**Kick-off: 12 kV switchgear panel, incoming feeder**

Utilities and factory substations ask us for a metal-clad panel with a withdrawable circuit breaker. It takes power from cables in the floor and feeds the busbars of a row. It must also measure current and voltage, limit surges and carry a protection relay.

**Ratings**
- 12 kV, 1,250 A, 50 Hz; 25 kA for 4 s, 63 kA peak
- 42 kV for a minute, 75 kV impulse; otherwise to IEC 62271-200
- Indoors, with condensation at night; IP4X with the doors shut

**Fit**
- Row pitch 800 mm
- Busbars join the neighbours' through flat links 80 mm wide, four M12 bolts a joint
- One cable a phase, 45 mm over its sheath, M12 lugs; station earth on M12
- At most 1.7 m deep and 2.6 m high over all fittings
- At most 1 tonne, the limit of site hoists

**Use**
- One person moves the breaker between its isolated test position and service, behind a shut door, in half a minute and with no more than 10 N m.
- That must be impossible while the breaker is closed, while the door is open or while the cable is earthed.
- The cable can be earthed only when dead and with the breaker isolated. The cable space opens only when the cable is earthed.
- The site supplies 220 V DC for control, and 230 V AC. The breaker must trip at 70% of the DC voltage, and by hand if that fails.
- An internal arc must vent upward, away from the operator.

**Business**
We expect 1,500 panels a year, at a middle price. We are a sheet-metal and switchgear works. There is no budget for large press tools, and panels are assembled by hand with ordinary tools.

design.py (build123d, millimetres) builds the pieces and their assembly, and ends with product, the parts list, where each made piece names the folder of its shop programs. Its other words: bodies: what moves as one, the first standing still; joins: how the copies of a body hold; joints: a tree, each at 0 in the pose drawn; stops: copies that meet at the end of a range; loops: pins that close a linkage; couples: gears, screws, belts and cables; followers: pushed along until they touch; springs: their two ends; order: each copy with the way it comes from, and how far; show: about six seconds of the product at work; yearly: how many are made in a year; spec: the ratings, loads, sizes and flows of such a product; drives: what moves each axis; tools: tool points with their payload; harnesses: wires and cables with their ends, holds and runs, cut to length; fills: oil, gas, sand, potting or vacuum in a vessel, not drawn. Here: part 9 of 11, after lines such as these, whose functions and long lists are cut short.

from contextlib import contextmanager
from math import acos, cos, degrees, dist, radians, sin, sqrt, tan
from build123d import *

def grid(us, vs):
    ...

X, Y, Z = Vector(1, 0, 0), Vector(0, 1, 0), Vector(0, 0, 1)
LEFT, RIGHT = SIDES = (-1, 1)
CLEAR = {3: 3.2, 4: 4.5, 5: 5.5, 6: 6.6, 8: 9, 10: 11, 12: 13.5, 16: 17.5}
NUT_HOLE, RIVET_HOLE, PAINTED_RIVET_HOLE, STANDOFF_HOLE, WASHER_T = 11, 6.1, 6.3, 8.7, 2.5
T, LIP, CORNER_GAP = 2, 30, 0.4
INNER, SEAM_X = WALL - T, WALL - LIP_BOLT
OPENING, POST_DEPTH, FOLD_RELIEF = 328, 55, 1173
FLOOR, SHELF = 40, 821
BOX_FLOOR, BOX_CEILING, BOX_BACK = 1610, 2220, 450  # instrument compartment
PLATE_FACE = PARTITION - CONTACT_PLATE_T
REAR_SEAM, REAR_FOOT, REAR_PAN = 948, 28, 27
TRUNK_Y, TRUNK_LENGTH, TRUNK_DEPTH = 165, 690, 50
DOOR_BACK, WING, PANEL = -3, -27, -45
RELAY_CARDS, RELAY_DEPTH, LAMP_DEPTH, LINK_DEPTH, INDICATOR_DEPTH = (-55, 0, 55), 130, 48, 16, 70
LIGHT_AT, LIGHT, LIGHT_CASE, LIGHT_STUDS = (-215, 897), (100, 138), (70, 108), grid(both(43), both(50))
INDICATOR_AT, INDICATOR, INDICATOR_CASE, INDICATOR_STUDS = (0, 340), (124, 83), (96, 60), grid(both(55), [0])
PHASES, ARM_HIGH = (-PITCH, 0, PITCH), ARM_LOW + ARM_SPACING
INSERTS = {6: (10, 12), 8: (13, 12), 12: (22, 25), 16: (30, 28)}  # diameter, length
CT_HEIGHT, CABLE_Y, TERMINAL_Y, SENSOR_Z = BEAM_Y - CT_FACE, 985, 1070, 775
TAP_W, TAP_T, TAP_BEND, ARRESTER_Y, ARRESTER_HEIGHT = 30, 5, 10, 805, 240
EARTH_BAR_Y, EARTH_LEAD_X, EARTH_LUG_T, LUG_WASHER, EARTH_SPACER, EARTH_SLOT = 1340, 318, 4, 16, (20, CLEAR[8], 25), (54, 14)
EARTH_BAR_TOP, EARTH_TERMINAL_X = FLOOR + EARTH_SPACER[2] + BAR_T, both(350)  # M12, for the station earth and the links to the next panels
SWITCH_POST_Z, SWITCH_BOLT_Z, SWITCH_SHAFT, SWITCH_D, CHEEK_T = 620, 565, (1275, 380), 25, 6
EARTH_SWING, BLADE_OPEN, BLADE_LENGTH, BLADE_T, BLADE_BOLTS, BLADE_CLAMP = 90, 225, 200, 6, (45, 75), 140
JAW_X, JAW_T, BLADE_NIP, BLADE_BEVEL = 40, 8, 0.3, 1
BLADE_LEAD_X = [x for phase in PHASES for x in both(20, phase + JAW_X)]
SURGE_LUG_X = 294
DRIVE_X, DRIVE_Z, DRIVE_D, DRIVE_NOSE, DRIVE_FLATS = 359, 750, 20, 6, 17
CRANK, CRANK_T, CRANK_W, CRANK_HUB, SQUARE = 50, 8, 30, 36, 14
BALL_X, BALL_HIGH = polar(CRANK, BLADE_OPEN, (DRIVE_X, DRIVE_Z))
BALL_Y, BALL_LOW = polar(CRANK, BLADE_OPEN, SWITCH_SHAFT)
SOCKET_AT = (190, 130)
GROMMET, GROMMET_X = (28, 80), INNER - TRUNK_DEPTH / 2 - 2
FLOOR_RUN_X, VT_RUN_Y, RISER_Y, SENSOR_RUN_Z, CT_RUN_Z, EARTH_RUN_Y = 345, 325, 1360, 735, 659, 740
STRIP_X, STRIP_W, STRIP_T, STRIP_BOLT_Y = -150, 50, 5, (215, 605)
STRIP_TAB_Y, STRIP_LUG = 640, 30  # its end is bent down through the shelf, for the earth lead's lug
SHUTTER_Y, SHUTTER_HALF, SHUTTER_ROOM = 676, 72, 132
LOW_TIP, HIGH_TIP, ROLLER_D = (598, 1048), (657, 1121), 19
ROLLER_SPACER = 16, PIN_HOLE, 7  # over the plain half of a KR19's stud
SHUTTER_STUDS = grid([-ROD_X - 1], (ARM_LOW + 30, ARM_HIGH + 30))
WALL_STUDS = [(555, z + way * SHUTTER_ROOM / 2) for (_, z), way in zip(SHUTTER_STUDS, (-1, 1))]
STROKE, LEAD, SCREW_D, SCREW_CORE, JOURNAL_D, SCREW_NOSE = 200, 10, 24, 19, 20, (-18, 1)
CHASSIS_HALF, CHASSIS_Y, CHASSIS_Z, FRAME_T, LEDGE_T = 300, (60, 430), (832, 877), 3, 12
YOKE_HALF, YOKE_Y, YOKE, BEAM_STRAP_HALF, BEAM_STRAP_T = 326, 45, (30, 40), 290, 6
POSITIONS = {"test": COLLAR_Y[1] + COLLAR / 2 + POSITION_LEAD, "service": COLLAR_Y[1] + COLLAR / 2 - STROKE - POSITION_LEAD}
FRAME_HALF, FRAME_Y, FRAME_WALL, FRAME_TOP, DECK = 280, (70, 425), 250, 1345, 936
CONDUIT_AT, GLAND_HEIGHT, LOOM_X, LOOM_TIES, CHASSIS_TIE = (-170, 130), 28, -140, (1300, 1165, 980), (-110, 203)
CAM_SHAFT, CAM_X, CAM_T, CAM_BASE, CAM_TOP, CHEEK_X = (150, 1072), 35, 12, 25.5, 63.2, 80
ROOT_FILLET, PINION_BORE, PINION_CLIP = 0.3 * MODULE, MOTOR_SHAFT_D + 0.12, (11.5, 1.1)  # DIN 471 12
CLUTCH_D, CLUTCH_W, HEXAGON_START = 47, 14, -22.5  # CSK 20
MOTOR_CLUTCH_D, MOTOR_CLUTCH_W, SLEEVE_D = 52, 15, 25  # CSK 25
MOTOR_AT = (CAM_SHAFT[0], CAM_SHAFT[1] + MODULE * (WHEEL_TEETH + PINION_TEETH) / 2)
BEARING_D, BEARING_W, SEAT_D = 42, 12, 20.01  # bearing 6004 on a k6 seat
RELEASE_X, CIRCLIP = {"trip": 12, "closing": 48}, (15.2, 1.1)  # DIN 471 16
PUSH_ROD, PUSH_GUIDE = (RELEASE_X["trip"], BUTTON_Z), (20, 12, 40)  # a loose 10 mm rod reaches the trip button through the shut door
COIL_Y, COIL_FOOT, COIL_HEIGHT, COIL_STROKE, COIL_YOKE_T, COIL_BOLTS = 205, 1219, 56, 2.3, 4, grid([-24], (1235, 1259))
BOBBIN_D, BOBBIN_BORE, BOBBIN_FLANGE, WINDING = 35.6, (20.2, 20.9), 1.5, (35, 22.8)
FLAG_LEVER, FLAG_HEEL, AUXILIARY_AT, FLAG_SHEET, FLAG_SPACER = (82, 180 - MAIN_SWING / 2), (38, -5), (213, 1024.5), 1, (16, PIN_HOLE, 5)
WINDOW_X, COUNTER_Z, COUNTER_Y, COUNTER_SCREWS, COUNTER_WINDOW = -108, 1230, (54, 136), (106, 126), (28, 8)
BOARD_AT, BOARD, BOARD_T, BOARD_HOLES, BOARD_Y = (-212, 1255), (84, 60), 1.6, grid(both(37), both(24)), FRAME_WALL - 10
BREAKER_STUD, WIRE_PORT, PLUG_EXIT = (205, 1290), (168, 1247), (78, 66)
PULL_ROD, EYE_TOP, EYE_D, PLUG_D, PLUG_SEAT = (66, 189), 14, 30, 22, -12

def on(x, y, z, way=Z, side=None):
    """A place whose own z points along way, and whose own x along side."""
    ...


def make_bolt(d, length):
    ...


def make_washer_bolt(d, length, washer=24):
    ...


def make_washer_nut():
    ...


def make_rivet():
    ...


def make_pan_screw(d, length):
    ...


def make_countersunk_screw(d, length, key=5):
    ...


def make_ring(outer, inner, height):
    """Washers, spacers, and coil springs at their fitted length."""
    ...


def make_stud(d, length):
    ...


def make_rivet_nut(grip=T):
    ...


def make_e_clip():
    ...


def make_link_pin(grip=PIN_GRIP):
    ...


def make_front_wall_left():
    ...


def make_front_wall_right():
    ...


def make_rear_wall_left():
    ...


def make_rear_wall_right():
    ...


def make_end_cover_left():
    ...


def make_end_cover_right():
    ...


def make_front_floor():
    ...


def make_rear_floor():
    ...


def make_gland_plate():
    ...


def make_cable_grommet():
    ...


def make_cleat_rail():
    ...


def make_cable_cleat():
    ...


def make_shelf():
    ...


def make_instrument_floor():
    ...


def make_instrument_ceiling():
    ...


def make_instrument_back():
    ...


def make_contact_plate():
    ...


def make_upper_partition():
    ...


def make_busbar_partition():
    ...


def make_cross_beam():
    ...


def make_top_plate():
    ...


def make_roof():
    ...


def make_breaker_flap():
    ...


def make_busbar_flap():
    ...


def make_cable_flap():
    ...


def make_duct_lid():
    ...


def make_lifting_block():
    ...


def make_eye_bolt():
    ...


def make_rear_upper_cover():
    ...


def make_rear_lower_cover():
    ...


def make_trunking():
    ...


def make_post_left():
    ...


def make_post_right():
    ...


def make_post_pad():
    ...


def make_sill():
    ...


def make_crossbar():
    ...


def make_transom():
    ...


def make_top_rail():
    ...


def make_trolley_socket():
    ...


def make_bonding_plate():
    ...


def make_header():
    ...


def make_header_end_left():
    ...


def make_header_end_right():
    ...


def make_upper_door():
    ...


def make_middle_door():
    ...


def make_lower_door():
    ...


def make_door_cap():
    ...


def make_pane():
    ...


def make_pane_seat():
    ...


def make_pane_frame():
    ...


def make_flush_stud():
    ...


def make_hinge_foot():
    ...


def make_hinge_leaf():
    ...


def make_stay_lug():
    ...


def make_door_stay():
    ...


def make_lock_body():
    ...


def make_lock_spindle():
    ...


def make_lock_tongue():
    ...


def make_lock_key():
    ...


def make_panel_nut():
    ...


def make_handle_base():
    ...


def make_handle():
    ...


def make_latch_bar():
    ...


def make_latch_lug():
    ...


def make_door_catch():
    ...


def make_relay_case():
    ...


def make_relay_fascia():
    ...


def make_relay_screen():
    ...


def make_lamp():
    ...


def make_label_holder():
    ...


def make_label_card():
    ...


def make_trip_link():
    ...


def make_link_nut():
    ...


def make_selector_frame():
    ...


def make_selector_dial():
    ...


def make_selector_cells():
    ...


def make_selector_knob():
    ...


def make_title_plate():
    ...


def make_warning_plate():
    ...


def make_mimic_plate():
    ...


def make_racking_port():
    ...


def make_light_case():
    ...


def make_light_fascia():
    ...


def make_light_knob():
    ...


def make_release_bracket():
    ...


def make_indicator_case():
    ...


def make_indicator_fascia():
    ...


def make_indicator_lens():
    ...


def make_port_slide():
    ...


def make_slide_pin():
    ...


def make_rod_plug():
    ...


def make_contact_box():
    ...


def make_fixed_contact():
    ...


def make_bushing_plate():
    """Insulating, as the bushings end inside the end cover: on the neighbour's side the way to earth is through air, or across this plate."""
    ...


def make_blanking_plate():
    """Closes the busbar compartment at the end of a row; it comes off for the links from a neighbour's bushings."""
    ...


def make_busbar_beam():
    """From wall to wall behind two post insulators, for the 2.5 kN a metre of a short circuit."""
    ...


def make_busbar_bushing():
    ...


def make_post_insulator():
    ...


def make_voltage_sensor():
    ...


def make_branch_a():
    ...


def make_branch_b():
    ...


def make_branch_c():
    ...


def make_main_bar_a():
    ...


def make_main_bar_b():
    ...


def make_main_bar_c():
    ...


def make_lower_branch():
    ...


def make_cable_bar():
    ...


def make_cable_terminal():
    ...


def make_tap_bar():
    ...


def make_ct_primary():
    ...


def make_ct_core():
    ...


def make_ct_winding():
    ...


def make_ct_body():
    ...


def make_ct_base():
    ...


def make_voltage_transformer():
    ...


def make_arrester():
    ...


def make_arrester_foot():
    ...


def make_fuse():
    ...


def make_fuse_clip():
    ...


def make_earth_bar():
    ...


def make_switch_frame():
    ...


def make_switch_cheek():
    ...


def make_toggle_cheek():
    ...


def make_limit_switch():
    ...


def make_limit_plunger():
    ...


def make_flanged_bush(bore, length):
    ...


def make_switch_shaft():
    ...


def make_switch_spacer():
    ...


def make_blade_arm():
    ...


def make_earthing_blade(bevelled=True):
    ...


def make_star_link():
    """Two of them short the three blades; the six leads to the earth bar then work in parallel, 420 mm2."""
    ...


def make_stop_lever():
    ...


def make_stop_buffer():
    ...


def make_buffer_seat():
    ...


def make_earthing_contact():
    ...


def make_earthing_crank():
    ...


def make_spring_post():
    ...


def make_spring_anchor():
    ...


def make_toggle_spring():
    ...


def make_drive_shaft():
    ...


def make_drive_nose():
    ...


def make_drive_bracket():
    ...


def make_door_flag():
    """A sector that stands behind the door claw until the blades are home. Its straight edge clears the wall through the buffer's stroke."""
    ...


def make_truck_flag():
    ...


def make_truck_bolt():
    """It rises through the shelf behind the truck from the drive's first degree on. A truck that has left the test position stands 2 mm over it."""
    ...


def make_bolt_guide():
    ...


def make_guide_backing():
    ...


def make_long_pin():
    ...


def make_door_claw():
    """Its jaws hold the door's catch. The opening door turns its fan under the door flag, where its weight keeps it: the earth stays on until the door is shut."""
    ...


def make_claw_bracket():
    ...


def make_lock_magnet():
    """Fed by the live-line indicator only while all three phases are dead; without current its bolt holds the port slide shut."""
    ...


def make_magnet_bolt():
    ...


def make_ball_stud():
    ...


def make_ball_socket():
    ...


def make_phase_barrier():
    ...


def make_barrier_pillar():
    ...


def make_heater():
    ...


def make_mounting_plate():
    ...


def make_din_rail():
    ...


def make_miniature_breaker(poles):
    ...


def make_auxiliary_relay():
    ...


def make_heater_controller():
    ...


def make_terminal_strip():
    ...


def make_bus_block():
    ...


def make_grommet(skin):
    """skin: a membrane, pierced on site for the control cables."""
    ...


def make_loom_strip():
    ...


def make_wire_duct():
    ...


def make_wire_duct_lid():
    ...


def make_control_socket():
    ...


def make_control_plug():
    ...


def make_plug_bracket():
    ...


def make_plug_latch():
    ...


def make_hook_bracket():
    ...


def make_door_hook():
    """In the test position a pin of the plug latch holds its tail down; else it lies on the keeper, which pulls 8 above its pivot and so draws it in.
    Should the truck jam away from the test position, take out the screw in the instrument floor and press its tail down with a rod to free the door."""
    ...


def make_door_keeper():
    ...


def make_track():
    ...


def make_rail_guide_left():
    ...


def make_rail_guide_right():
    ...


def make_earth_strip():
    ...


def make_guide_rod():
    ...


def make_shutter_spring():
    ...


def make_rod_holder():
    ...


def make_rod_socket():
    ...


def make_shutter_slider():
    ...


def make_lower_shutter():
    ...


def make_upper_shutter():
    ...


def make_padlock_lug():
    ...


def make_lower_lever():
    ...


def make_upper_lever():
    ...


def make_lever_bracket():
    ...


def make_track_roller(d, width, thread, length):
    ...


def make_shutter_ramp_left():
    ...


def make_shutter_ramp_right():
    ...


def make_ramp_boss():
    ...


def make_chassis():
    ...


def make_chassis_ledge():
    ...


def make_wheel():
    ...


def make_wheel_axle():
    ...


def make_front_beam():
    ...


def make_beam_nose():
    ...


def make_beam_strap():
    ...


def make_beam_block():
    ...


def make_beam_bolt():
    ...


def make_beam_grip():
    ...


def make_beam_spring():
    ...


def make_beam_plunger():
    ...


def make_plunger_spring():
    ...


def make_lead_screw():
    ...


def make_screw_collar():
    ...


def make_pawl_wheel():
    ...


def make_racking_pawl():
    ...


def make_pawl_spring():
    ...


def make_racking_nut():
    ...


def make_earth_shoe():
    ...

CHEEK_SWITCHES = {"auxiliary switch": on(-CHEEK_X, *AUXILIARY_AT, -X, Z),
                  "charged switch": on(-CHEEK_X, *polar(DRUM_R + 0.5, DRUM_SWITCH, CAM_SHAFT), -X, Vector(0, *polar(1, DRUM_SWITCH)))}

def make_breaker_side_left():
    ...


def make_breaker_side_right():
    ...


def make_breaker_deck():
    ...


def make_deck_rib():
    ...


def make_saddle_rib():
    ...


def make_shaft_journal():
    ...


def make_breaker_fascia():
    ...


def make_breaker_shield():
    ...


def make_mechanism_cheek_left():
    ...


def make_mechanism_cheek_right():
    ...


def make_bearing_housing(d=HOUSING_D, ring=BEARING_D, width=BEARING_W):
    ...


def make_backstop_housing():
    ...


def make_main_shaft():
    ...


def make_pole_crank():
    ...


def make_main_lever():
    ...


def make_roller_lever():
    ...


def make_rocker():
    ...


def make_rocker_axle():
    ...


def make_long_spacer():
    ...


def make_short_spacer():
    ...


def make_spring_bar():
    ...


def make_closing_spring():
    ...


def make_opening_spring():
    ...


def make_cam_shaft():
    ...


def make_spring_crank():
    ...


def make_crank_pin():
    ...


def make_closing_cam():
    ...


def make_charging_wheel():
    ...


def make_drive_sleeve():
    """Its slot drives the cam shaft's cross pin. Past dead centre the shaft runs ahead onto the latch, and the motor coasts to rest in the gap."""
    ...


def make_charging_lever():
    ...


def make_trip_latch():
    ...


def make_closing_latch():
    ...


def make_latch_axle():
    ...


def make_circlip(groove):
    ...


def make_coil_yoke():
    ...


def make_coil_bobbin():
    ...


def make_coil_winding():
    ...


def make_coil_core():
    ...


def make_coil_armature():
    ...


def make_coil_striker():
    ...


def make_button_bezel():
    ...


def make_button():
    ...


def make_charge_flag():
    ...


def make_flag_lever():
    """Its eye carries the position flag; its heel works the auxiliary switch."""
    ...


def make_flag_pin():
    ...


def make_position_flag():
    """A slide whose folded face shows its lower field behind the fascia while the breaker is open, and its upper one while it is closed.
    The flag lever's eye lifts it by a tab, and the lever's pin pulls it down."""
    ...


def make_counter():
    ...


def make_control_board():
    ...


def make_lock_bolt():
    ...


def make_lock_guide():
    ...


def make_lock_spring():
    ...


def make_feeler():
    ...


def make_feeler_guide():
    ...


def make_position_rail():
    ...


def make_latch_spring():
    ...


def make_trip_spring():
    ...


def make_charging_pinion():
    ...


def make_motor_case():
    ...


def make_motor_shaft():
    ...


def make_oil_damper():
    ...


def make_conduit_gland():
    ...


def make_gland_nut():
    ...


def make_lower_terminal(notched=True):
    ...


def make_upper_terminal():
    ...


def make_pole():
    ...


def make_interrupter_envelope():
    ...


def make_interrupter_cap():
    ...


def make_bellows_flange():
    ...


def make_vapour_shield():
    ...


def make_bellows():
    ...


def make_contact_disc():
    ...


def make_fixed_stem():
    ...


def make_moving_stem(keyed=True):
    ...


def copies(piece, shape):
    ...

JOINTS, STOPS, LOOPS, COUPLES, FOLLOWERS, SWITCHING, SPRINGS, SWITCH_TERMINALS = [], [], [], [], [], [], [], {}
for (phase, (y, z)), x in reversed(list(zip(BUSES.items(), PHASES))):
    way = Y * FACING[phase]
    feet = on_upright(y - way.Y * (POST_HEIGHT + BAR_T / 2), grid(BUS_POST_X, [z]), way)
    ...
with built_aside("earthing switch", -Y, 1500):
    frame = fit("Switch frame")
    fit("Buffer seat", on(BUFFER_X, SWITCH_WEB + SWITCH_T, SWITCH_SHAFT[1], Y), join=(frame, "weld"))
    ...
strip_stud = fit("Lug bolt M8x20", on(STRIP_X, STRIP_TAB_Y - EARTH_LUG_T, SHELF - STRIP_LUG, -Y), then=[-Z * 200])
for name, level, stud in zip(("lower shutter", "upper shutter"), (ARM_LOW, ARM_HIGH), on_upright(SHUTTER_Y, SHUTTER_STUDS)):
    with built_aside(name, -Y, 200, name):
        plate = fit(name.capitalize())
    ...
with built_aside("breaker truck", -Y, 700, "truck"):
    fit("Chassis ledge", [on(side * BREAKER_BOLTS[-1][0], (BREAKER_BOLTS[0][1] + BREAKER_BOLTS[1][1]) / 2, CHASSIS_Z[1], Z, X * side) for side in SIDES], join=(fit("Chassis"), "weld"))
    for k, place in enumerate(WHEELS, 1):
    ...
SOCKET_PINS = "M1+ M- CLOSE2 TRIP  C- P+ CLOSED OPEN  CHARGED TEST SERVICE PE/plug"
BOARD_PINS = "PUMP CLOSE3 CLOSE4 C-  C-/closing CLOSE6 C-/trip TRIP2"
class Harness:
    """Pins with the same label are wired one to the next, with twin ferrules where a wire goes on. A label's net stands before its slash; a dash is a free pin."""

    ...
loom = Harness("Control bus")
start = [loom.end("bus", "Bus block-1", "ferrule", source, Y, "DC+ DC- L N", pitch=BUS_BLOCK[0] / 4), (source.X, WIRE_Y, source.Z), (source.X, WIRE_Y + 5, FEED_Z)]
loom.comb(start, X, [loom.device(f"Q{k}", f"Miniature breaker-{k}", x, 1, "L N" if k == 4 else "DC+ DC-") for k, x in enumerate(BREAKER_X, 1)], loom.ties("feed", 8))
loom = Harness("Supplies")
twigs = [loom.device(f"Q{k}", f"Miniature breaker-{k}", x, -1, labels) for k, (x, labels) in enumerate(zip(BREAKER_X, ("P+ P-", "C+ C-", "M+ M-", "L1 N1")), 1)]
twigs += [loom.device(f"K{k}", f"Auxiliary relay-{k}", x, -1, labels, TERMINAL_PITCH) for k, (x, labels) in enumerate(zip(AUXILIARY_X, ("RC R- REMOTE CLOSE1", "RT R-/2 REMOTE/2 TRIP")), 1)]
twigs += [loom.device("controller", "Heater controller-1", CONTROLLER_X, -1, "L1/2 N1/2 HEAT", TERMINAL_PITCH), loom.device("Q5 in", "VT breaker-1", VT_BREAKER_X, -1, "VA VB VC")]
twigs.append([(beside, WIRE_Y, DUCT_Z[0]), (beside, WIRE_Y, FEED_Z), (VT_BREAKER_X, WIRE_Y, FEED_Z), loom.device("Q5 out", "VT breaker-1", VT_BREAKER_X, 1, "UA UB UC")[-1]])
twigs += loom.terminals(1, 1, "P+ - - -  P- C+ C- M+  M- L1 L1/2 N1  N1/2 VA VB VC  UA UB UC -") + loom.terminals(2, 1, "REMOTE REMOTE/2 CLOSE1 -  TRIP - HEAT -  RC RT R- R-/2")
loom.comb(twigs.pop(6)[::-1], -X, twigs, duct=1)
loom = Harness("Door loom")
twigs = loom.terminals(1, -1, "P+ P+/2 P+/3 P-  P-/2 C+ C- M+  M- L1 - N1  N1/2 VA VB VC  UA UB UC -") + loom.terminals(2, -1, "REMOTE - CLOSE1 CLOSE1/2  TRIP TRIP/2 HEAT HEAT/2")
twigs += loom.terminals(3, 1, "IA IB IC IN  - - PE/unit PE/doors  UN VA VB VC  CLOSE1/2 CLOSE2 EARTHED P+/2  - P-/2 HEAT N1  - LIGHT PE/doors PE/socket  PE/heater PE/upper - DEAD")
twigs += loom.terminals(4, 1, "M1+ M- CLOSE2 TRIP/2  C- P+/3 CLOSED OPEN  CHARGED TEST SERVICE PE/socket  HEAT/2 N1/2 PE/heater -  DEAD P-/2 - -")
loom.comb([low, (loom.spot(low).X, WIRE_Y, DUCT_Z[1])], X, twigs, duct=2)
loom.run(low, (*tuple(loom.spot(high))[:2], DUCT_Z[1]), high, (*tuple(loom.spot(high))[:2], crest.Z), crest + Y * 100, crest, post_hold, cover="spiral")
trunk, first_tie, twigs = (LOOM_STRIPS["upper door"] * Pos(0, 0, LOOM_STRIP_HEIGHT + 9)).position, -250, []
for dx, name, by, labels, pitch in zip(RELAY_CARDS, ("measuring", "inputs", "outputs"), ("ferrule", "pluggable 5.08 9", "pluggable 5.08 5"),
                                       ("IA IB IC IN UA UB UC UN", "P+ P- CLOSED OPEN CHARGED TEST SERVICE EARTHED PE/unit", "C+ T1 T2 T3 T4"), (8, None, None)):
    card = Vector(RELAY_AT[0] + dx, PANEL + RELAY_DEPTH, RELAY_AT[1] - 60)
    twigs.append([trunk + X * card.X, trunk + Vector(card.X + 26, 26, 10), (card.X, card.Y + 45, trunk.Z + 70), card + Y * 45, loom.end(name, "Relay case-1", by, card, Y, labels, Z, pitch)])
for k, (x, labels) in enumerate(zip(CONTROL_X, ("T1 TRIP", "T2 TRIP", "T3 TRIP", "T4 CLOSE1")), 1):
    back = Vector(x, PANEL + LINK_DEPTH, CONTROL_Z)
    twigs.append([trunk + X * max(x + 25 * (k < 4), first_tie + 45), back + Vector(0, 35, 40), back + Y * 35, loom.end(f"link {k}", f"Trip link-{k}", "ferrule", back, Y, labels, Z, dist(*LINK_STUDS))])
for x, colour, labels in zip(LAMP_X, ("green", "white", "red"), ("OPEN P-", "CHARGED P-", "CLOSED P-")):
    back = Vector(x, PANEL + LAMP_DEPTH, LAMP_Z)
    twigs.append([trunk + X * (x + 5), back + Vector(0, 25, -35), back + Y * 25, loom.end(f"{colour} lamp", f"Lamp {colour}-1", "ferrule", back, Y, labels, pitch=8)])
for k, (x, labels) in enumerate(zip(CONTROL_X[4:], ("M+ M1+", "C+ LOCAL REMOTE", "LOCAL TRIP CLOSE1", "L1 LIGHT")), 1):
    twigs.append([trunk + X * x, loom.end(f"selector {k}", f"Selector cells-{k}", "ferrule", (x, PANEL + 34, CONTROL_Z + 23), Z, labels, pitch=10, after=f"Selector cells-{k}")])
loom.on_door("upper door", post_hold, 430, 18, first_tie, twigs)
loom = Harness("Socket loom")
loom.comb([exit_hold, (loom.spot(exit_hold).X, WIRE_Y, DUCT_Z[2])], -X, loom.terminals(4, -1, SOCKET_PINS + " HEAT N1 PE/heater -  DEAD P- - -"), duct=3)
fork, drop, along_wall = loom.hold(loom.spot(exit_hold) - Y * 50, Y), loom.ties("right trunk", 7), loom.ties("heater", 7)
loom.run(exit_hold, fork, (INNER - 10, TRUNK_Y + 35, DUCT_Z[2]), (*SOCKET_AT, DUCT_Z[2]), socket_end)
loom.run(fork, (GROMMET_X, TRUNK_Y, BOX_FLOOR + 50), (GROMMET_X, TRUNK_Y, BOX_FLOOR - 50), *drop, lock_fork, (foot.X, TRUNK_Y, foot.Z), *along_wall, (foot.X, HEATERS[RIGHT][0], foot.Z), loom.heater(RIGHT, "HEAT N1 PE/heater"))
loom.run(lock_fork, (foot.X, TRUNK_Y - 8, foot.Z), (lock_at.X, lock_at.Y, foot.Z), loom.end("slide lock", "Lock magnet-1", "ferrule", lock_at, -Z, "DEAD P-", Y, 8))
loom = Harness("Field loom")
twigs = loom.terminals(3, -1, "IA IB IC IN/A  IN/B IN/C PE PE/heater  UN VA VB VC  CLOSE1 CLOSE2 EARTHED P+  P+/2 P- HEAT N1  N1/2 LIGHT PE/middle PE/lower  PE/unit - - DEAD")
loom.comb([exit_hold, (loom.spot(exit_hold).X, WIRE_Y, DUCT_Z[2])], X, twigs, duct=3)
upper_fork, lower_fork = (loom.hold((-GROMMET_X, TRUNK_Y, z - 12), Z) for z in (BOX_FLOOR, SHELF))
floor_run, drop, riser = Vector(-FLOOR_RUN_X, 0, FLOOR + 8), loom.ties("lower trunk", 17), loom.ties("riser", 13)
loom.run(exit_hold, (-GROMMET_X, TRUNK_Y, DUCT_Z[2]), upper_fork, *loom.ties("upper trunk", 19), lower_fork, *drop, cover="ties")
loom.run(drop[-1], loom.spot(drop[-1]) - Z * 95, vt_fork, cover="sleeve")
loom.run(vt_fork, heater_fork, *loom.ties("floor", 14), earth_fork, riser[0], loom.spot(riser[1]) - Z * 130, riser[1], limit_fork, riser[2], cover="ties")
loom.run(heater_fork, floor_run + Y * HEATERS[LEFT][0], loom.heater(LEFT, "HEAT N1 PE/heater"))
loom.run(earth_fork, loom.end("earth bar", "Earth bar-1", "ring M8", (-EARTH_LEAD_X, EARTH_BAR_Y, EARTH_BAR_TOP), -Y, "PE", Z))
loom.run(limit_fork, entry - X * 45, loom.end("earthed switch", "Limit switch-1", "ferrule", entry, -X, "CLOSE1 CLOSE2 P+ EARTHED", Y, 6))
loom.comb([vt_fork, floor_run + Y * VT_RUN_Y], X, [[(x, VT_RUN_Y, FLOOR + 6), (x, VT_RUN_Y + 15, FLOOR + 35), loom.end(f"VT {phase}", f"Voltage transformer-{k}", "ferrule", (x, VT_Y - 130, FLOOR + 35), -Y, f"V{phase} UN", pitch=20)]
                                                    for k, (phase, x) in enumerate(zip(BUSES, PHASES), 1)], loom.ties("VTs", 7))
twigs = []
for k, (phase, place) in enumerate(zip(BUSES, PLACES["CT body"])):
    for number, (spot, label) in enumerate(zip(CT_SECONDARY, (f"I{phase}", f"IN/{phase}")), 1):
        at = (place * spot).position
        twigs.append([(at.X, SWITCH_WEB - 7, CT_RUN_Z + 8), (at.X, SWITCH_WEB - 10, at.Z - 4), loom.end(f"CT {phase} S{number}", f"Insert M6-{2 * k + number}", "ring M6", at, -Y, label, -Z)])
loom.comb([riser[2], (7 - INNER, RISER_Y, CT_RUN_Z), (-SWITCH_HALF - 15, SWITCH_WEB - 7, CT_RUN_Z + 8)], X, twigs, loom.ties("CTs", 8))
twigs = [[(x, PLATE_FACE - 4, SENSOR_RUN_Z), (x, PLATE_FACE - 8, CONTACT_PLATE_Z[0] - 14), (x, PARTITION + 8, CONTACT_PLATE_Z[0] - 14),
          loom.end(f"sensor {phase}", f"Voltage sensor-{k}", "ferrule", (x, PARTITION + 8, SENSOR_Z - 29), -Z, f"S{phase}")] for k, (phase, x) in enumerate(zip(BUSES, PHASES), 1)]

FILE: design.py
loom.comb([lower_fork, (-GROMMET_X, TRUNK_Y + 10, SENSOR_Z), *loom.ties("sensor wall", 7), (4 - INNER, PLATE_FACE - 40, SENSOR_Z), (-OPENING, PLATE_FACE - 4, SENSOR_RUN_Z)], X, twigs, loom.ties("sensors", 6))
lamp_top, indicator_back = Vector(LIGHT_AT[0], PANEL + 16, LIGHT_AT[1] + LIGHT_CASE[1] / 2), Vector(INDICATOR_AT[0], PANEL + INDICATOR_DEPTH, INDICATOR_AT[1])
lamp_twig = [lamp_top + Vector(-65, 5, 45), lamp_top + Z * 35, loom.end("lamp", "Light case-1", "ferrule", lamp_top, Z, "LIGHT N1/2", pitch=8)]
indicator_twig = [indicator_back - Vector(0, 48, 70), indicator_back + Vector(0, 40, -60), indicator_back + Y * 40, loom.end("indicator", "Indicator case-1", "pluggable 5.08 7", indicator_back, Y, "SA SB SC P+/2 P- PE/unit DEAD")]
for door, fork, d, loop, start, twig in (("middle door", upper_fork, 8, 380, 100, lamp_twig), ("lower door", lower_fork, 10, 430, first_tie, indicator_twig)):
    post_hold, = loom.ties(door, d)
    loom.run(fork, loom.spot(fork) - Vector(0, 10, 24), (-OPENING + 6, 60, loom.spot(fork).Z - 24), loom.spot(post_hold) + Z * 35, post_hold, cover="spiral")
    loom.on_door(door, post_hold, loop, d, start, [twig])

# The truck's earth strip and the arresters to the earth bar
loom = Harness("Earth leads")
strip_bolt, drop = Vector(STRIP_X, STRIP_TAB_Y, SHELF - STRIP_LUG), loom.ties("earth drop", 11)
start = [loom.end("strip", strip_stud[0], "ring M8", strip_bolt, -X, "PE/truck", -Y), (-OPENING, STRIP_BOLT_Y[1] + 10, strip_bolt.Z - 5), loom.spot(drop[0]) + Z * 50, *drop, loom.spot(drop[-1]) - Z * 80, (-310, EARTH_RUN_Y, FLOOR + 12)]
feet = [Vector(x, ARRESTER_Y - 28, FLOOR + 25) for x in PHASES]
twigs = [[(foot.X + 45, EARTH_RUN_Y, FLOOR + 9), foot - Y * 35, loom.end(f"arrester {k}", f"Arrester-{k}", "ferrule", foot, -Y, "PE/surge")] for k, foot in enumerate(feet, 1)]
front, rear = loom.ties("earth floor", 15)
loom.comb([front, (FLOOR_RUN_X, EARTH_RUN_Y, FLOOR + 9)], -X, [*twigs, start[::-1]], loom.ties("arresters", 15))
loom.run(front, rear)
loom.run(rear, loom.end("bar", "Earth bar-1", "ring M8", (EARTH_LEAD_X, EARTH_BAR_Y, EARTH_BAR_TOP), -Y, "PE/truck", Z), length=218)
loom.run(rear, loom.end("surge lug", "Earth bar-1", "ring M8", (SURGE_LUG_X, EARTH_BAR_Y, EARTH_BAR_TOP), -Y, "PE/surge", Z))

# Each shutter to the wall
for name, (x, z), (y, level) in zip(("Lower shutter", "Upper shutter"), SHUTTER_STUDS, WALL_STUDS):
    loom = Harness(f"{name} lead")
    moving, fixed = loom.end("shutter", f"{name}-1", "ring M5", (x, SHUTTER_Y, z), -Z, "PE/shutter", -Y), loom.end("wall", "Front wall left-1", "ring M5", (-INNER, y, level), -Z, "PE/shutter", X)
    loom.run(moving, (-SEAM_X, (y + SHUTTER_Y) / 2, min(z, level) - 90), fixed, length=300)

# Each earthing blade to the earth bar
for k, (x, (arm, side)) in enumerate(zip(BLADE_LEAD_X, grid(arms, SIDES))):
    loom = Harness(f"Blade lead {k + 1}")
    blade = loom.end("blade", blade_bolts[k // 2], "ring M8", (arm * Pos(BLADE_BOLTS[0], 0, side * pack)).position, Plane(arm).y_dir, "PE/blade", X * side)
    loom.run(blade, (x, SWITCH_SHAFT[0] - 70, EARTH_BAR_TOP + 70), loom.end("bar", "Earth bar-1", "ring M8", (x, EARTH_BAR_Y, EARTH_BAR_TOP), -Y, "PE/blade", Z), length=425)

# The truck, from its plug to motor, coils, switches and board. The counter counts each run of the motor.
loom = Harness("Truck loom", truck_wired_after)
plug = loom.end("plug", "Control socket-1", "heavy-duty 58", (SOCKET_AT[0] - PLUG_EXIT[0], SOCKET_AT[1], BOX_FLOOR - T - PLUG_EXIT[1]), -X, SOCKET_PINS, Y, drawn="Control plug-1", after="Control plug-1", fitted_in_place=True)
gland = loom.hold((*CONDUIT_AT, FRAME_TOP + GLAND_HEIGHT / 2), Z, by="Conduit gland-1")
top, *wall = (loom.tie("Breaker deck-1", on(LOOM_X, FRAME_WALL - FRAME_T, z, -Y, Z), 11) for z in LOOM_TIES)
floor_tie = loom.tie("Chassis-1", Pos(*CHASSIS_TIE, CHASSIS_Z[0] + FRAME_T), 7)
loom.run(plug, loom.spot(gland) + Vector(40, 0, 160), gland, length=470, cover="conduit 18")


def on_trunk(z):
    return Vector(LOOM_X, loom.spot(top).Y, z)


def off_trunk(name, copy, by, at, out, labels, row=X, pitch=None):
    return [on_trunk(Vector(at).Z), Vector(at) + out * 30, loom.end(name, copy, by, at, out, labels, row, pitch)]


port, floor_fork = loom.hold((-CHEEK_X + 50, *WIRE_PORT), X), loom.hold(loom.spot(floor_tie) + X * 30, X)
stud = Vector(-CHEEK_X, *BREAKER_STUD)
twigs = [[on_trunk(stud.Z - 22), stud - Vector(35, 50, 0), stud - Vector(4, 45, 0), loom.end("frame", "Mechanism cheek left-1", "ring M5", stud, -Y, "PE/plug", -X)],
         off_trunk("counter", "Counter-1", "ferrule", (WINDOW_X, COUNTER_Y[1], COUNTER_Z), Y, "M2+ M-", pitch=8),
         off_trunk("motor", "Motor case-1", "lead", (-200, MOTOR_AT[0] + 29, MOTOR_AT[1]), Y, "M2+ M-", pitch=8)]
for (name, place), labels in zip(CHEEK_SWITCHES.items(), ("CLOSE4 CLOSE5 PUMP  TRIP TRIP2  P+ OPEN CLOSED", "CLOSE5 CLOSE6  M1+ M2+  P+ CHARGED")):
    twigs.append(off_trunk(name, *SWITCH_TERMINALS[name], labels, Plane(place).x_dir, 5))
for name in POSITIONS:
    _, over, end = off_trunk(f"{name} switch", *SWITCH_TERMINALS[f"{name} switch"], f"CLOSE2 CLOSE3  P+ {name.upper()}", pitch=6)
    loom.run(floor_fork, over, end)
under_board = on_trunk(BOARD_AT[1] - BOARD[1] / 2 - 28)
twigs.append([under_board, (BOARD_AT[0], BOARD_Y - 6, under_board.Z), loom.connect("board", BOARD_PINS, board="Control board-1", ref="J1")])
for k, ((name, x), net) in enumerate(zip(RELEASE_X.items(), ("TRIP2", "CLOSE6")), 1):
    loom.run(port, (x, *WIRE_PORT), loom.end(f"{name} coil", f"Coil winding-{k}", "solder", (x, COIL_Y - WINDING[0] / 2, WIRE_PORT[1]), -Y, f"{net} C-/{name}", Z, 8, after="@coils"), cover="sleeve")
twigs += [[on_trunk(WIRE_PORT[1] + 2), (LOOM_X + 10, *WIRE_PORT), port], [on_trunk(DECK + 15), (LOOM_X - 25, CHASSIS_TIE[1], loom.spot(floor_tie).Z), floor_tie, floor_fork]]
loom.comb([gland, (*CONDUIT_AT, FRAME_TOP - 40), (LOOM_X, loom.spot(top).Y - 5, FRAME_TOP - 12), top], -Z, twigs, wall)

if __name__ == "__main__":
    assembly = Compound(children=[
        *copies("Rivet nut M8", make_rivet_nut()),  # Rivet nut M8
        *copies("Long rivet nut", make_rivet_nut(FRAME_T)),  # Long rivet nut
        *copies("Standoff M6x12", make_ring(STANDOFF_HOLE, 6, 12)),  # Standoff M6x12
        *copies("Standoff M6x6", make_ring(STANDOFF_HOLE, 6, 6)),  # Standoff M6x6
        *copies("Rivet 6", make_rivet()),  # Rivet 6
        *copies("Sheet screw", make_bolt(8, 16)),  # Sheet screw
        *copies("Long sheet screw", make_bolt(8, 25)),  # Long sheet screw
        *copies("Earth bar screw", make_bolt(8, 45)),  # Earth bar screw
        *copies("Countersunk screw", make_countersunk_screw(8, 20)),  # Countersunk screw
        *copies("Countersunk screw M6x12", make_countersunk_screw(6, 12, 4)),  # Countersunk screw M6x12
        *copies("Tapping screw", make_pan_screw(4.2, 9.5)),  # Tapping screw
        *copies("Washer bolt M6x20", make_washer_bolt(6, 20, 14)),  # Washer bolt M6x20
        *copies("Washer bolt M8x20", make_washer_bolt(8, 20)),  # Washer bolt M8x20
        *copies("Lug bolt M8x20", make_washer_bolt(8, 20, LUG_WASHER)),  # Lug bolt M8x20
        *copies("Lug bolt M8x40", make_washer_bolt(8, 40, LUG_WASHER)),  # Lug bolt M8x40
        *copies("Washer bolt M12x30", make_washer_bolt(12, 30)),  # Washer bolt M12x30
        *copies("Washer bolt M12x35", make_washer_bolt(12, 35)),  # Washer bolt M12x35
        *copies("Washer bolt M12x40", make_washer_bolt(12, 40)),  # Washer bolt M12x40
        *copies("Washer bolt M12x50", make_washer_bolt(12, 50)),  # Washer bolt M12x50
        *copies("Washer bolt M12x60", make_washer_bolt(12, 60)),  # Washer bolt M12x60
        *copies("Washer nut M12", make_washer_nut()),  # Washer nut M12
        *copies("E-clip 6", make_e_clip()),  # E-clip 6
        *copies("Link pin", make_link_pin()),  # Link pin
        *copies("Long pin", make_long_pin()),  # Long pin
        *copies("Front wall left", make_front_wall_left()),  # Front wall left
        *copies("Front wall right", make_front_wall_right()),  # Front wall right
        *copies("Rear wall left", make_rear_wall_left()),  # Rear wall left
        *copies("Rear wall right", make_rear_wall_right()),  # Rear wall right
        *copies("Front floor", make_front_floor()),  # Front floor
        *copies("Rear floor", make_rear_floor()),  # Rear floor
        *copies("Gland plate", make_gland_plate()),  # Gland plate
        *copies("Cable grommet", make_cable_grommet()),  # Cable grommet
        *copies("Cleat rail", make_cleat_rail()),  # Cleat rail
        *copies("Cable cleat", make_cable_cleat()),  # Cable cleat
        *copies("Shelf", make_shelf()),  # Shelf
        *copies("Instrument floor", make_instrument_floor()),  # Instrument floor
        *copies("Instrument ceiling", make_instrument_ceiling()),  # Instrument ceiling
        *copies("Instrument back", make_instrument_back()),  # Instrument back
        *copies("Contact plate", make_contact_plate()),  # Contact plate
        *copies("Upper partition", make_upper_partition()),  # Upper partition
        *copies("Busbar partition", make_busbar_partition()),  # Busbar partition
        *copies("Cross beam", make_cross_beam()),  # Cross beam
        *copies("Trunking", make_trunking()),  # Trunking
        *copies("Top plate", make_top_plate()),  # Top plate
        *copies("Roof", make_roof()),  # Roof
        *copies("Breaker flap", make_breaker_flap()),  # Breaker flap
        *copies("Busbar flap", make_busbar_flap()),  # Busbar flap
        *copies("Cable flap", make_cable_flap()),  # Cable flap
        *copies("Duct lid", make_duct_lid()),  # Duct lid
        *copies("Lifting block", make_lifting_block()),  # Lifting block
        *copies("Eye bolt", make_eye_bolt()),  # Eye bolt
        *copies("Nylon bolt", make_bolt(8, 16)),  # Nylon bolt
        *copies("Long nylon bolt", make_bolt(8, 25)),  # Long nylon bolt
        *copies("Nylon screw", make_pan_screw(4, 10)),  # Nylon screw
        *copies("End cover left", make_end_cover_left()),  # End cover left
        *copies("End cover right", make_end_cover_right()),  # End cover right
        *copies("Rear upper cover", make_rear_upper_cover()),  # Rear upper cover
        *copies("Rear lower cover", make_rear_lower_cover()),  # Rear lower cover
        *copies("Cover sleeve", make_ring(25, CLEAR[8], REAR_PAN - T)),  # Cover sleeve
        *copies("Post left", make_post_left()),  # Post left
        *copies("Post right", make_post_right()),  # Post right
        *copies("Post pad", make_post_pad()),  # Post pad
        *copies("Sill", make_sill()),  # Sill
        *copies("Crossbar", make_crossbar()),  # Crossbar
        *copies("Transom", make_transom()),  # Transom
        *copies("Top rail", make_top_rail()),  # Top rail
        *copies("Trolley socket", make_trolley_socket()),  # Trolley socket
        *copies("Bonding plate", make_bonding_plate()),  # Bonding plate
        *copies("Header", make_header()),  # Header
        *copies("Header end left", make_header_end_left()),  # Header end left
        *copies("Header end right", make_header_end_right()),  # Header end right
        *copies("Upper door", make_upper_door()),  # Upper door
        *copies("Middle door", make_middle_door()),  # Middle door
        *copies("Lower door", make_lower_door()),  # Lower door
        *copies("Door cap", make_door_cap()),  # Door cap
        *copies("Pane", make_pane()),  # Pane
        *copies("Pane seat", make_pane_seat()),  # Pane seat
        *copies("Pane frame", make_pane_frame()),  # Pane frame
        *copies("Flush stud", make_flush_stud()),  # Flush stud
        *copies("Hinge foot", make_hinge_foot()),  # Hinge foot
        *copies("Hinge leaf", make_hinge_leaf()),  # Hinge leaf
        *copies("Lock body", make_lock_body()),  # Lock body
        *copies("Lock spindle", make_lock_spindle()),  # Lock spindle
        *copies("Lock key", make_lock_key()),  # Lock key
        *copies("Lock tongue", make_lock_tongue()),  # Lock tongue
        *copies("Panel nut", make_panel_nut()),  # Panel nut
        *copies("Handle base", make_handle_base()),  # Handle base
        *copies("Handle", make_handle()),  # Handle
        *copies("Latch bar", make_latch_bar()),  # Latch bar
        *copies("Latch lug", make_latch_lug()),  # Latch lug
        *copies("Door keeper", make_door_keeper()),  # Door keeper
        *copies("Door catch", make_door_catch()),  # Door catch
        *copies("Relay case", make_relay_case()),  # Relay case
        *copies("Relay fascia", make_relay_fascia()),  # Relay fascia
        *copies("Relay screen", make_relay_screen()),  # Relay screen
        *copies("Lamp green", make_lamp()),  # Lamp green
        *copies("Lamp white", make_lamp()),  # Lamp white
        *copies("Lamp red", make_lamp()),  # Lamp red
        *copies("Label holder", make_label_holder()),  # Label holder
        *copies("Label card", make_label_card()),  # Label card
        *copies("Trip link", make_trip_link()),  # Trip link
        *copies("Link nut", make_link_nut()),  # Link nut
        *copies("Selector frame", make_selector_frame()),  # Selector frame
        *copies("Selector dial", make_selector_dial()),  # Selector dial
        *copies("Selector cells", make_selector_cells()),  # Selector cells
        *copies("Selector knob", make_selector_knob()),  # Selector knob
        *copies("Selector knob white", make_selector_knob()),  # Selector knob white
        *copies("Title plate", make_title_plate()),  # Title plate
        *copies("Warning plate", make_warning_plate()),  # Warning plate
        *copies("Mimic plate", make_mimic_plate()),  # Mimic plate
        *copies("Racking port", make_racking_port()),  # Racking port
        *copies("Light case", make_light_case()),  # Light case
        *copies("Light fascia", make_light_fascia()),  # Light fascia
        *copies("Light knob", make_light_knob()),  # Light knob
        *copies("Release bracket", make_release_bracket()),  # Release bracket
        *copies("Indicator case", make_indicator_case()),  # Indicator case
        *copies("Indicator fascia", make_indicator_fascia()),  # Indicator fascia
        *copies("Indicator lens yellow", make_indicator_lens()),  # Indicator lens yellow
        *copies("Indicator lens green", make_indicator_lens()),  # Indicator lens green
        *copies("Indicator lens red", make_indicator_lens()),  # Indicator lens red
        *copies("Stay lug", make_stay_lug()),  # Stay lug
        *copies("Door stay", make_door_stay()),  # Door stay
        *copies("Port slide", make_port_slide()),  # Port slide
        *copies("Lock magnet", make_lock_magnet()),  # Lock magnet
        *copies("Magnet bolt", make_magnet_bolt()),  # Magnet bolt
        *copies("Slide pin", make_slide_pin()),  # Slide pin
        *copies("Rod plug", make_rod_plug()),  # Rod plug
        *copies("Rod guide", make_ring(*PUSH_GUIDE)),  # Rod guide
        *copies("Contact box", make_contact_box()),  # Contact box
        *copies("Fixed contact", make_fixed_contact()),  # Fixed contact
        *copies("Bushing plate", make_bushing_plate()),  # Bushing plate
        *copies("Blanking plate", make_blanking_plate()),  # Blanking plate
        *copies("Busbar beam", make_busbar_beam()),  # Busbar beam
        *copies("Busbar bushing", make_busbar_bushing()),  # Busbar bushing
        *copies("Post insulator", make_post_insulator()),  # Post insulator
        *copies("Insert M6", make_ring(INSERTS[6][0], 6, INSERTS[6][1])),  # Insert M6
        *copies("Insert M8", make_ring(INSERTS[8][0], 8, INSERTS[8][1])),  # Insert M8
        *copies("Insert M12", make_ring(INSERTS[12][0], 12, INSERTS[12][1])),  # Insert M12
        *copies("Insert M16", make_ring(INSERTS[16][0], 16, INSERTS[16][1])),  # Insert M16
        *copies("Branch A", make_branch_a()),  # Branch A
        *copies("Branch B", make_branch_b()),  # Branch B
        *copies("Branch C", make_branch_c()),  # Branch C
        *copies("Main bar A", make_main_bar_a()),  # Main bar A
        *copies("Main bar B", make_main_bar_b()),  # Main bar B
        *copies("Main bar C", make_main_bar_c()),  # Main bar C
        *copies("Lower branch", make_lower_branch()),  # Lower branch
        *copies("Cable bar", make_cable_bar()),  # Cable bar
        *copies("Cable terminal", make_cable_terminal()),  # Cable terminal
        *copies("Tap bar", make_tap_bar()),  # Tap bar
        *copies("Earth bar", make_earth_bar()),  # Earth bar
        *copies("Earth bar spacer", make_ring(*EARTH_SPACER)),  # Earth bar spacer
        *copies("CT primary", make_ct_primary()),  # CT primary
        *copies("CT core", make_ct_core()),  # CT core
        *copies("CT winding", make_ct_winding()),  # CT winding
        *copies("CT body", make_ct_body()),  # CT body
        *copies("CT base", make_ct_base()),  # CT base
        *copies("Voltage sensor", make_voltage_sensor()),  # Voltage sensor
        *copies("Voltage transformer", make_voltage_transformer()),  # Voltage transformer
        *copies("Arrester", make_arrester()),  # Arrester
        *copies("Arrester foot", make_arrester_foot()),  # Arrester foot
        *copies("Fuse", make_fuse()),  # Fuse
        *copies("Fuse clip", make_fuse_clip()),  # Fuse clip
        *copies("Switch frame", make_switch_frame()),  # Switch frame
        *copies("Switch cheek", make_switch_cheek()),  # Switch cheek
        *copies("Toggle cheek", make_toggle_cheek()),  # Toggle cheek
        *copies("Switch shaft", make_switch_shaft()),  # Switch shaft
        *copies("Switch spacer", make_switch_spacer()),  # Switch spacer
        *copies("Blade arm", make_blade_arm()),  # Blade arm
        *copies("Stop lever", make_stop_lever()),  # Stop lever
        *copies("Stop buffer", make_stop_buffer()),  # Stop buffer
        *copies("Buffer seat", make_buffer_seat()),  # Buffer seat
        *copies("Earthing blade", make_earthing_blade()),  # Earthing blade
        *copies("Star link", make_star_link()),  # Star link
        *copies("Earthing contact", make_earthing_contact()),  # Earthing contact
        *copies("Blade spring", make_ring(20, 8.2, 10)),  # Blade spring
        *copies("Blade sleeve", make_ring(14, 8.4, JAW_T - BLADE_NIP)),  # Blade sleeve
        *copies("Earthing crank", make_earthing_crank()),  # Earthing crank
        *copies("Spring post", make_spring_post()),  # Spring post
        *copies("Spring anchor", make_spring_anchor()),  # Spring anchor
        *copies("Toggle spring", make_toggle_spring()),  # Toggle spring
        *copies("Limit switch", make_limit_switch()),  # Limit switch
        *copies("Limit plunger", make_limit_plunger()),  # Limit plunger
        *copies("Drive shaft", make_drive_shaft()),  # Drive shaft
        *copies("Drive nose", make_drive_nose()),  # Drive nose
        *copies("Drive bracket", make_drive_bracket()),  # Drive bracket
        *copies("Door flag", make_door_flag()),  # Door flag
        *copies("Door claw", make_door_claw()),  # Door claw
        *copies("Claw bracket", make_claw_bracket()),  # Claw bracket
        *copies("Truck flag", make_truck_flag()),  # Truck flag
        *copies("Truck bolt", make_truck_bolt()),  # Truck bolt
        *copies("Bolt guide", make_bolt_guide()),  # Bolt guide
        *copies("Guide backing", make_guide_backing()),  # Guide backing
        *copies("Bush 20", make_flanged_bush(DRIVE_D, 8)),  # Bush 20
        *copies("Bush 25", make_flanged_bush(SWITCH_D, 8)),  # Bush 25
        *copies("Ball stud", make_ball_stud()),  # Ball stud
        *copies("Ball socket", make_ball_socket()),  # Ball socket
        *copies("Earthing rod", make_stud(10, BALL_HIGH - BALL_LOW - 40)),  # Earthing rod
        *copies("Phase barrier", make_phase_barrier()),  # Phase barrier
        *copies("Barrier pillar", make_barrier_pillar()),  # Barrier pillar
        *copies("Heater", make_heater()),  # Heater
        *copies("Mounting plate", make_mounting_plate()),  # Mounting plate
        *copies("DIN rail", make_din_rail()),  # DIN rail
        *copies("Wire duct", make_wire_duct()),  # Wire duct
        *copies("Wire duct lid", make_wire_duct_lid()),  # Wire duct lid
        *copies("Miniature breaker", make_miniature_breaker(2)),  # Miniature breaker
        *copies("VT breaker", make_miniature_breaker(3)),  # VT breaker
        *copies("Auxiliary relay", make_auxiliary_relay()),  # Auxiliary relay
        *copies("Heater controller", make_heater_controller()),  # Heater controller
        *copies("Terminal strip", make_terminal_strip()),  # Terminal strip
        *copies("Bus block", make_bus_block()),  # Bus block
        *copies("Wiring grommet", make_grommet(0)),  # Wiring grommet
        *copies("Blind grommet", make_grommet(1)),  # Blind grommet
        *copies("Loom strip", make_loom_strip()),  # Loom strip
        *copies("Control socket", make_control_socket()),  # Control socket
        *copies("Control plug", make_control_plug()),  # Control plug
        *copies("Plug bracket", make_plug_bracket()),  # Plug bracket
        *copies("Plug latch", make_plug_latch()),  # Plug latch
        *copies("Door hook", make_door_hook()),  # Door hook
        *copies("Hook bracket", make_hook_bracket()),  # Hook bracket
        *copies("Track", make_track()),  # Track
        *copies("Rail guide left", make_rail_guide_left()),  # Rail guide left
        *copies("Rail guide right", make_rail_guide_right()),  # Rail guide right
        *copies("Earth strip", make_earth_strip()),  # Earth strip
        *copies("Guide rod", make_guide_rod()),  # Guide rod
        *copies("Rod holder", make_rod_holder()),  # Rod holder
        *copies("Rod socket", make_rod_socket()),  # Rod socket
        *copies("Shutter slider", make_shutter_slider()),  # Shutter slider
        *copies("Shutter spring", make_shutter_spring()),  # Shutter spring
        *copies("Lower shutter", make_lower_shutter()),  # Lower shutter
        *copies("Upper shutter", make_upper_shutter()),  # Upper shutter
        *copies("Padlock lug", make_padlock_lug()),  # Padlock lug
        *copies("Lower lever", make_lower_lever()),  # Lower lever
        *copies("Upper lever", make_upper_lever()),  # Upper lever
        *copies("Lever bracket", make_lever_bracket()),  # Lever bracket
        *copies("Shutter roller", make_track_roller(19, 11, 8, 20)),  # Shutter roller
        *copies("Roller spacer", make_ring(*ROLLER_SPACER)),  # Roller spacer
        *copies("Shutter ramp left", make_shutter_ramp_left()),  # Shutter ramp left
        *copies("Shutter ramp right", make_shutter_ramp_right()),  # Shutter ramp right
        *copies("Ramp boss", make_ramp_boss()),  # Ramp boss
        *copies("Chassis", make_chassis()),  # Chassis
        *copies("Chassis ledge", make_chassis_ledge()),  # Chassis ledge
        *copies("Wheel", make_wheel()),  # Wheel
        *copies("Wheel axle", make_wheel_axle()),  # Wheel axle
        *copies("Front beam", make_front_beam()),  # Front beam
        *copies("Beam nose", make_beam_nose()),  # Beam nose
        *copies("Beam strap", make_beam_strap()),  # Beam strap
        *copies("Beam block", make_beam_block()),  # Beam block
        *copies("Beam bolt", make_beam_bolt()),  # Beam bolt
        *copies("Beam grip", make_beam_grip()),  # Beam grip
        *copies("Beam spring", make_beam_spring()),  # Beam spring
        *copies("Beam plunger", make_beam_plunger()),  # Beam plunger
        *copies("Plunger spring", make_plunger_spring()),  # Plunger spring
        *copies("Screw bush", make_ring(JOURNAL_D + 6, JOURNAL_D + 0.02, YOKE[0])),  # Screw bush
        *copies("Lead screw", make_lead_screw()),  # Lead screw
        *copies("Screw collar", make_screw_collar()),  # Screw collar
        *copies("Pawl wheel", make_pawl_wheel()),  # Pawl wheel
        *copies("Racking pawl", make_racking_pawl()),  # Racking pawl
        *copies("Pawl spring", make_pawl_spring()),  # Pawl spring
        *copies("Racking nut", make_racking_nut()),  # Racking nut
        *copies("Earth shoe", make_earth_shoe()),  # Earth shoe
        *copies("Breaker deck", make_breaker_deck()),  # Breaker deck
        *copies("Deck rib", make_deck_rib()),  # Deck rib
        *copies("Saddle rib", make_saddle_rib()),  # Saddle rib
        *copies("Breaker side left", make_breaker_side_left()),  # Breaker side left
        *copies("Breaker side right", make_breaker_side_right()),  # Breaker side right
        *copies("Breaker fascia", make_breaker_fascia()),  # Breaker fascia
        *copies("Breaker shield", make_breaker_shield()),  # Breaker shield
        *copies("Button bezel", make_button_bezel()),  # Button bezel
        *copies("Trip button", make_button()),  # Trip button
        *copies("Closing button", make_button()),  # Closing button
        *copies("Mechanism cheek left", make_mechanism_cheek_left()),  # Mechanism cheek left
        *copies("Mechanism cheek right", make_mechanism_cheek_right()),  # Mechanism cheek right
        *copies("Bearing housing", make_bearing_housing()),  # Bearing housing

        *copies("Backstop housing", make_backstop_housing()),  # Backstop housing
        *copies("Bearing outer ring", make_ring(BEARING_D, 27.4, BEARING_W)),  # Bearing outer ring
        *copies("Bearing inner ring", make_ring(27, 20, BEARING_W)),  # Bearing inner ring
        *copies("Main shaft", make_main_shaft()),  # Main shaft
        *copies("Shaft journal", make_shaft_journal()),  # Shaft journal
        *copies("Pole crank", make_pole_crank()),  # Pole crank
        *copies("Main lever", make_main_lever()),  # Main lever
        *copies("Roller lever", make_roller_lever()),  # Roller lever
        *copies("Cam roller", make_track_roller(26, 12, 10, CRANK_T)),  # Cam roller
        *copies("Crank roller", make_track_roller(ROLLER_D, 11, 8, CRANK_T)),  # Crank roller
        *copies("Rocker", make_rocker()),  # Rocker
        *copies("Rocker axle", make_rocker_axle()),  # Rocker axle
        *copies("Long spacer", make_long_spacer()),  # Long spacer
        *copies("Short spacer", make_short_spacer()),  # Short spacer
        *copies("Spring bar", make_spring_bar()),  # Spring bar
        *copies("Closing spring", make_closing_spring()),  # Closing spring
        *copies("Opening spring", make_opening_spring()),  # Opening spring
        *copies("Cam shaft", make_cam_shaft()),  # Cam shaft
        *copies("Spring crank", make_spring_crank()),  # Spring crank
        *copies("Closing cam", make_closing_cam()),  # Closing cam
        *copies("Charging wheel", make_charging_wheel()),  # Charging wheel
        *copies("Drive sleeve", make_drive_sleeve()),  # Drive sleeve
        *copies("Charging pinion", make_charging_pinion()),  # Charging pinion
        *copies("Clutch outer ring", make_ring(CLUTCH_D, 33.1, CLUTCH_W)),  # Clutch outer ring
        *copies("Clutch inner ring", make_ring(33, 20, CLUTCH_W)),  # Clutch inner ring
        *copies("Motor clutch outer ring", make_ring(MOTOR_CLUTCH_D, 38.1, MOTOR_CLUTCH_W)),  # Motor clutch outer ring
        *copies("Motor clutch inner ring", make_ring(38, SLEEVE_D, MOTOR_CLUTCH_W)),  # Motor clutch inner ring
        *copies("Charging lever", make_charging_lever()),  # Charging lever
        *copies("Crank pin", make_crank_pin()),  # Crank pin
        *copies("Trip latch", make_trip_latch()),  # Trip latch
        *copies("Closing latch", make_closing_latch()),  # Closing latch
        *copies("Latch axle", make_latch_axle()),  # Latch axle
        *copies("Circlip 16", make_circlip(CIRCLIP[0])),  # Circlip 16
        *copies("Circlip 12", make_circlip(PINION_CLIP[0])),  # Circlip 12
        *copies("Latch spring", make_latch_spring()),  # Latch spring
        *copies("Trip spring", make_trip_spring()),  # Trip spring
        *copies("Coil yoke", make_coil_yoke()),  # Coil yoke
        *copies("Coil bobbin", make_coil_bobbin()),  # Coil bobbin
        *copies("Coil winding", make_coil_winding()),  # Coil winding
        *copies("Coil core", make_coil_core()),  # Coil core
        *copies("Coil armature", make_coil_armature()),  # Coil armature
        *copies("Coil striker", make_coil_striker()),  # Coil striker
        *copies("Charge flag", make_charge_flag()),  # Charge flag
        *copies("Flag lever", make_flag_lever()),  # Flag lever
        *copies("Flag pin", make_flag_pin()),  # Flag pin
        *copies("Position flag", make_position_flag()),  # Position flag
        *copies("Flag spacer", make_ring(*FLAG_SPACER)),  # Flag spacer
        *copies("Counter", make_counter()),  # Counter
        *copies("Control board", make_control_board()),  # Control board
        *copies("Standoff M3x10", make_ring(4.2, 3, 10)),  # Standoff M3x10
        *copies("Lock bolt", make_lock_bolt()),  # Lock bolt
        *copies("Lock guide", make_lock_guide()),  # Lock guide
        *copies("Lock spring", make_lock_spring()),  # Lock spring
        *copies("Feeler", make_feeler()),  # Feeler
        *copies("Feeler guide", make_feeler_guide()),  # Feeler guide
        *copies("Position rail", make_position_rail()),  # Position rail
        *copies("Motor case", make_motor_case()),  # Motor case
        *copies("Motor shaft", make_motor_shaft()),  # Motor shaft
        *copies("Oil damper", make_oil_damper()),  # Oil damper
        *copies("Conduit gland", make_conduit_gland()),  # Conduit gland
        *copies("Gland nut", make_gland_nut()),  # Gland nut
        *copies("Bush 30", make_flanged_bush(EYE_D, 8)),  # Bush 30
        *copies("Pole", make_pole()),  # Pole
        *copies("Lower terminal", make_lower_terminal()),  # Lower terminal
        *copies("Upper terminal", make_upper_terminal()),  # Upper terminal
        *copies("Interrupter envelope", make_interrupter_envelope()),  # Interrupter envelope
        *copies("Interrupter cap", make_interrupter_cap()),  # Interrupter cap
        *copies("Bellows flange", make_bellows_flange()),  # Bellows flange
        *copies("Vapour shield", make_vapour_shield()),  # Vapour shield
        *copies("Bellows", make_bellows()),  # Bellows
        *copies("Contact disc", make_contact_disc()),  # Contact disc
        *copies("Fixed stem", make_fixed_stem()),  # Fixed stem
        *copies("Moving stem", make_moving_stem()),  # Moving stem
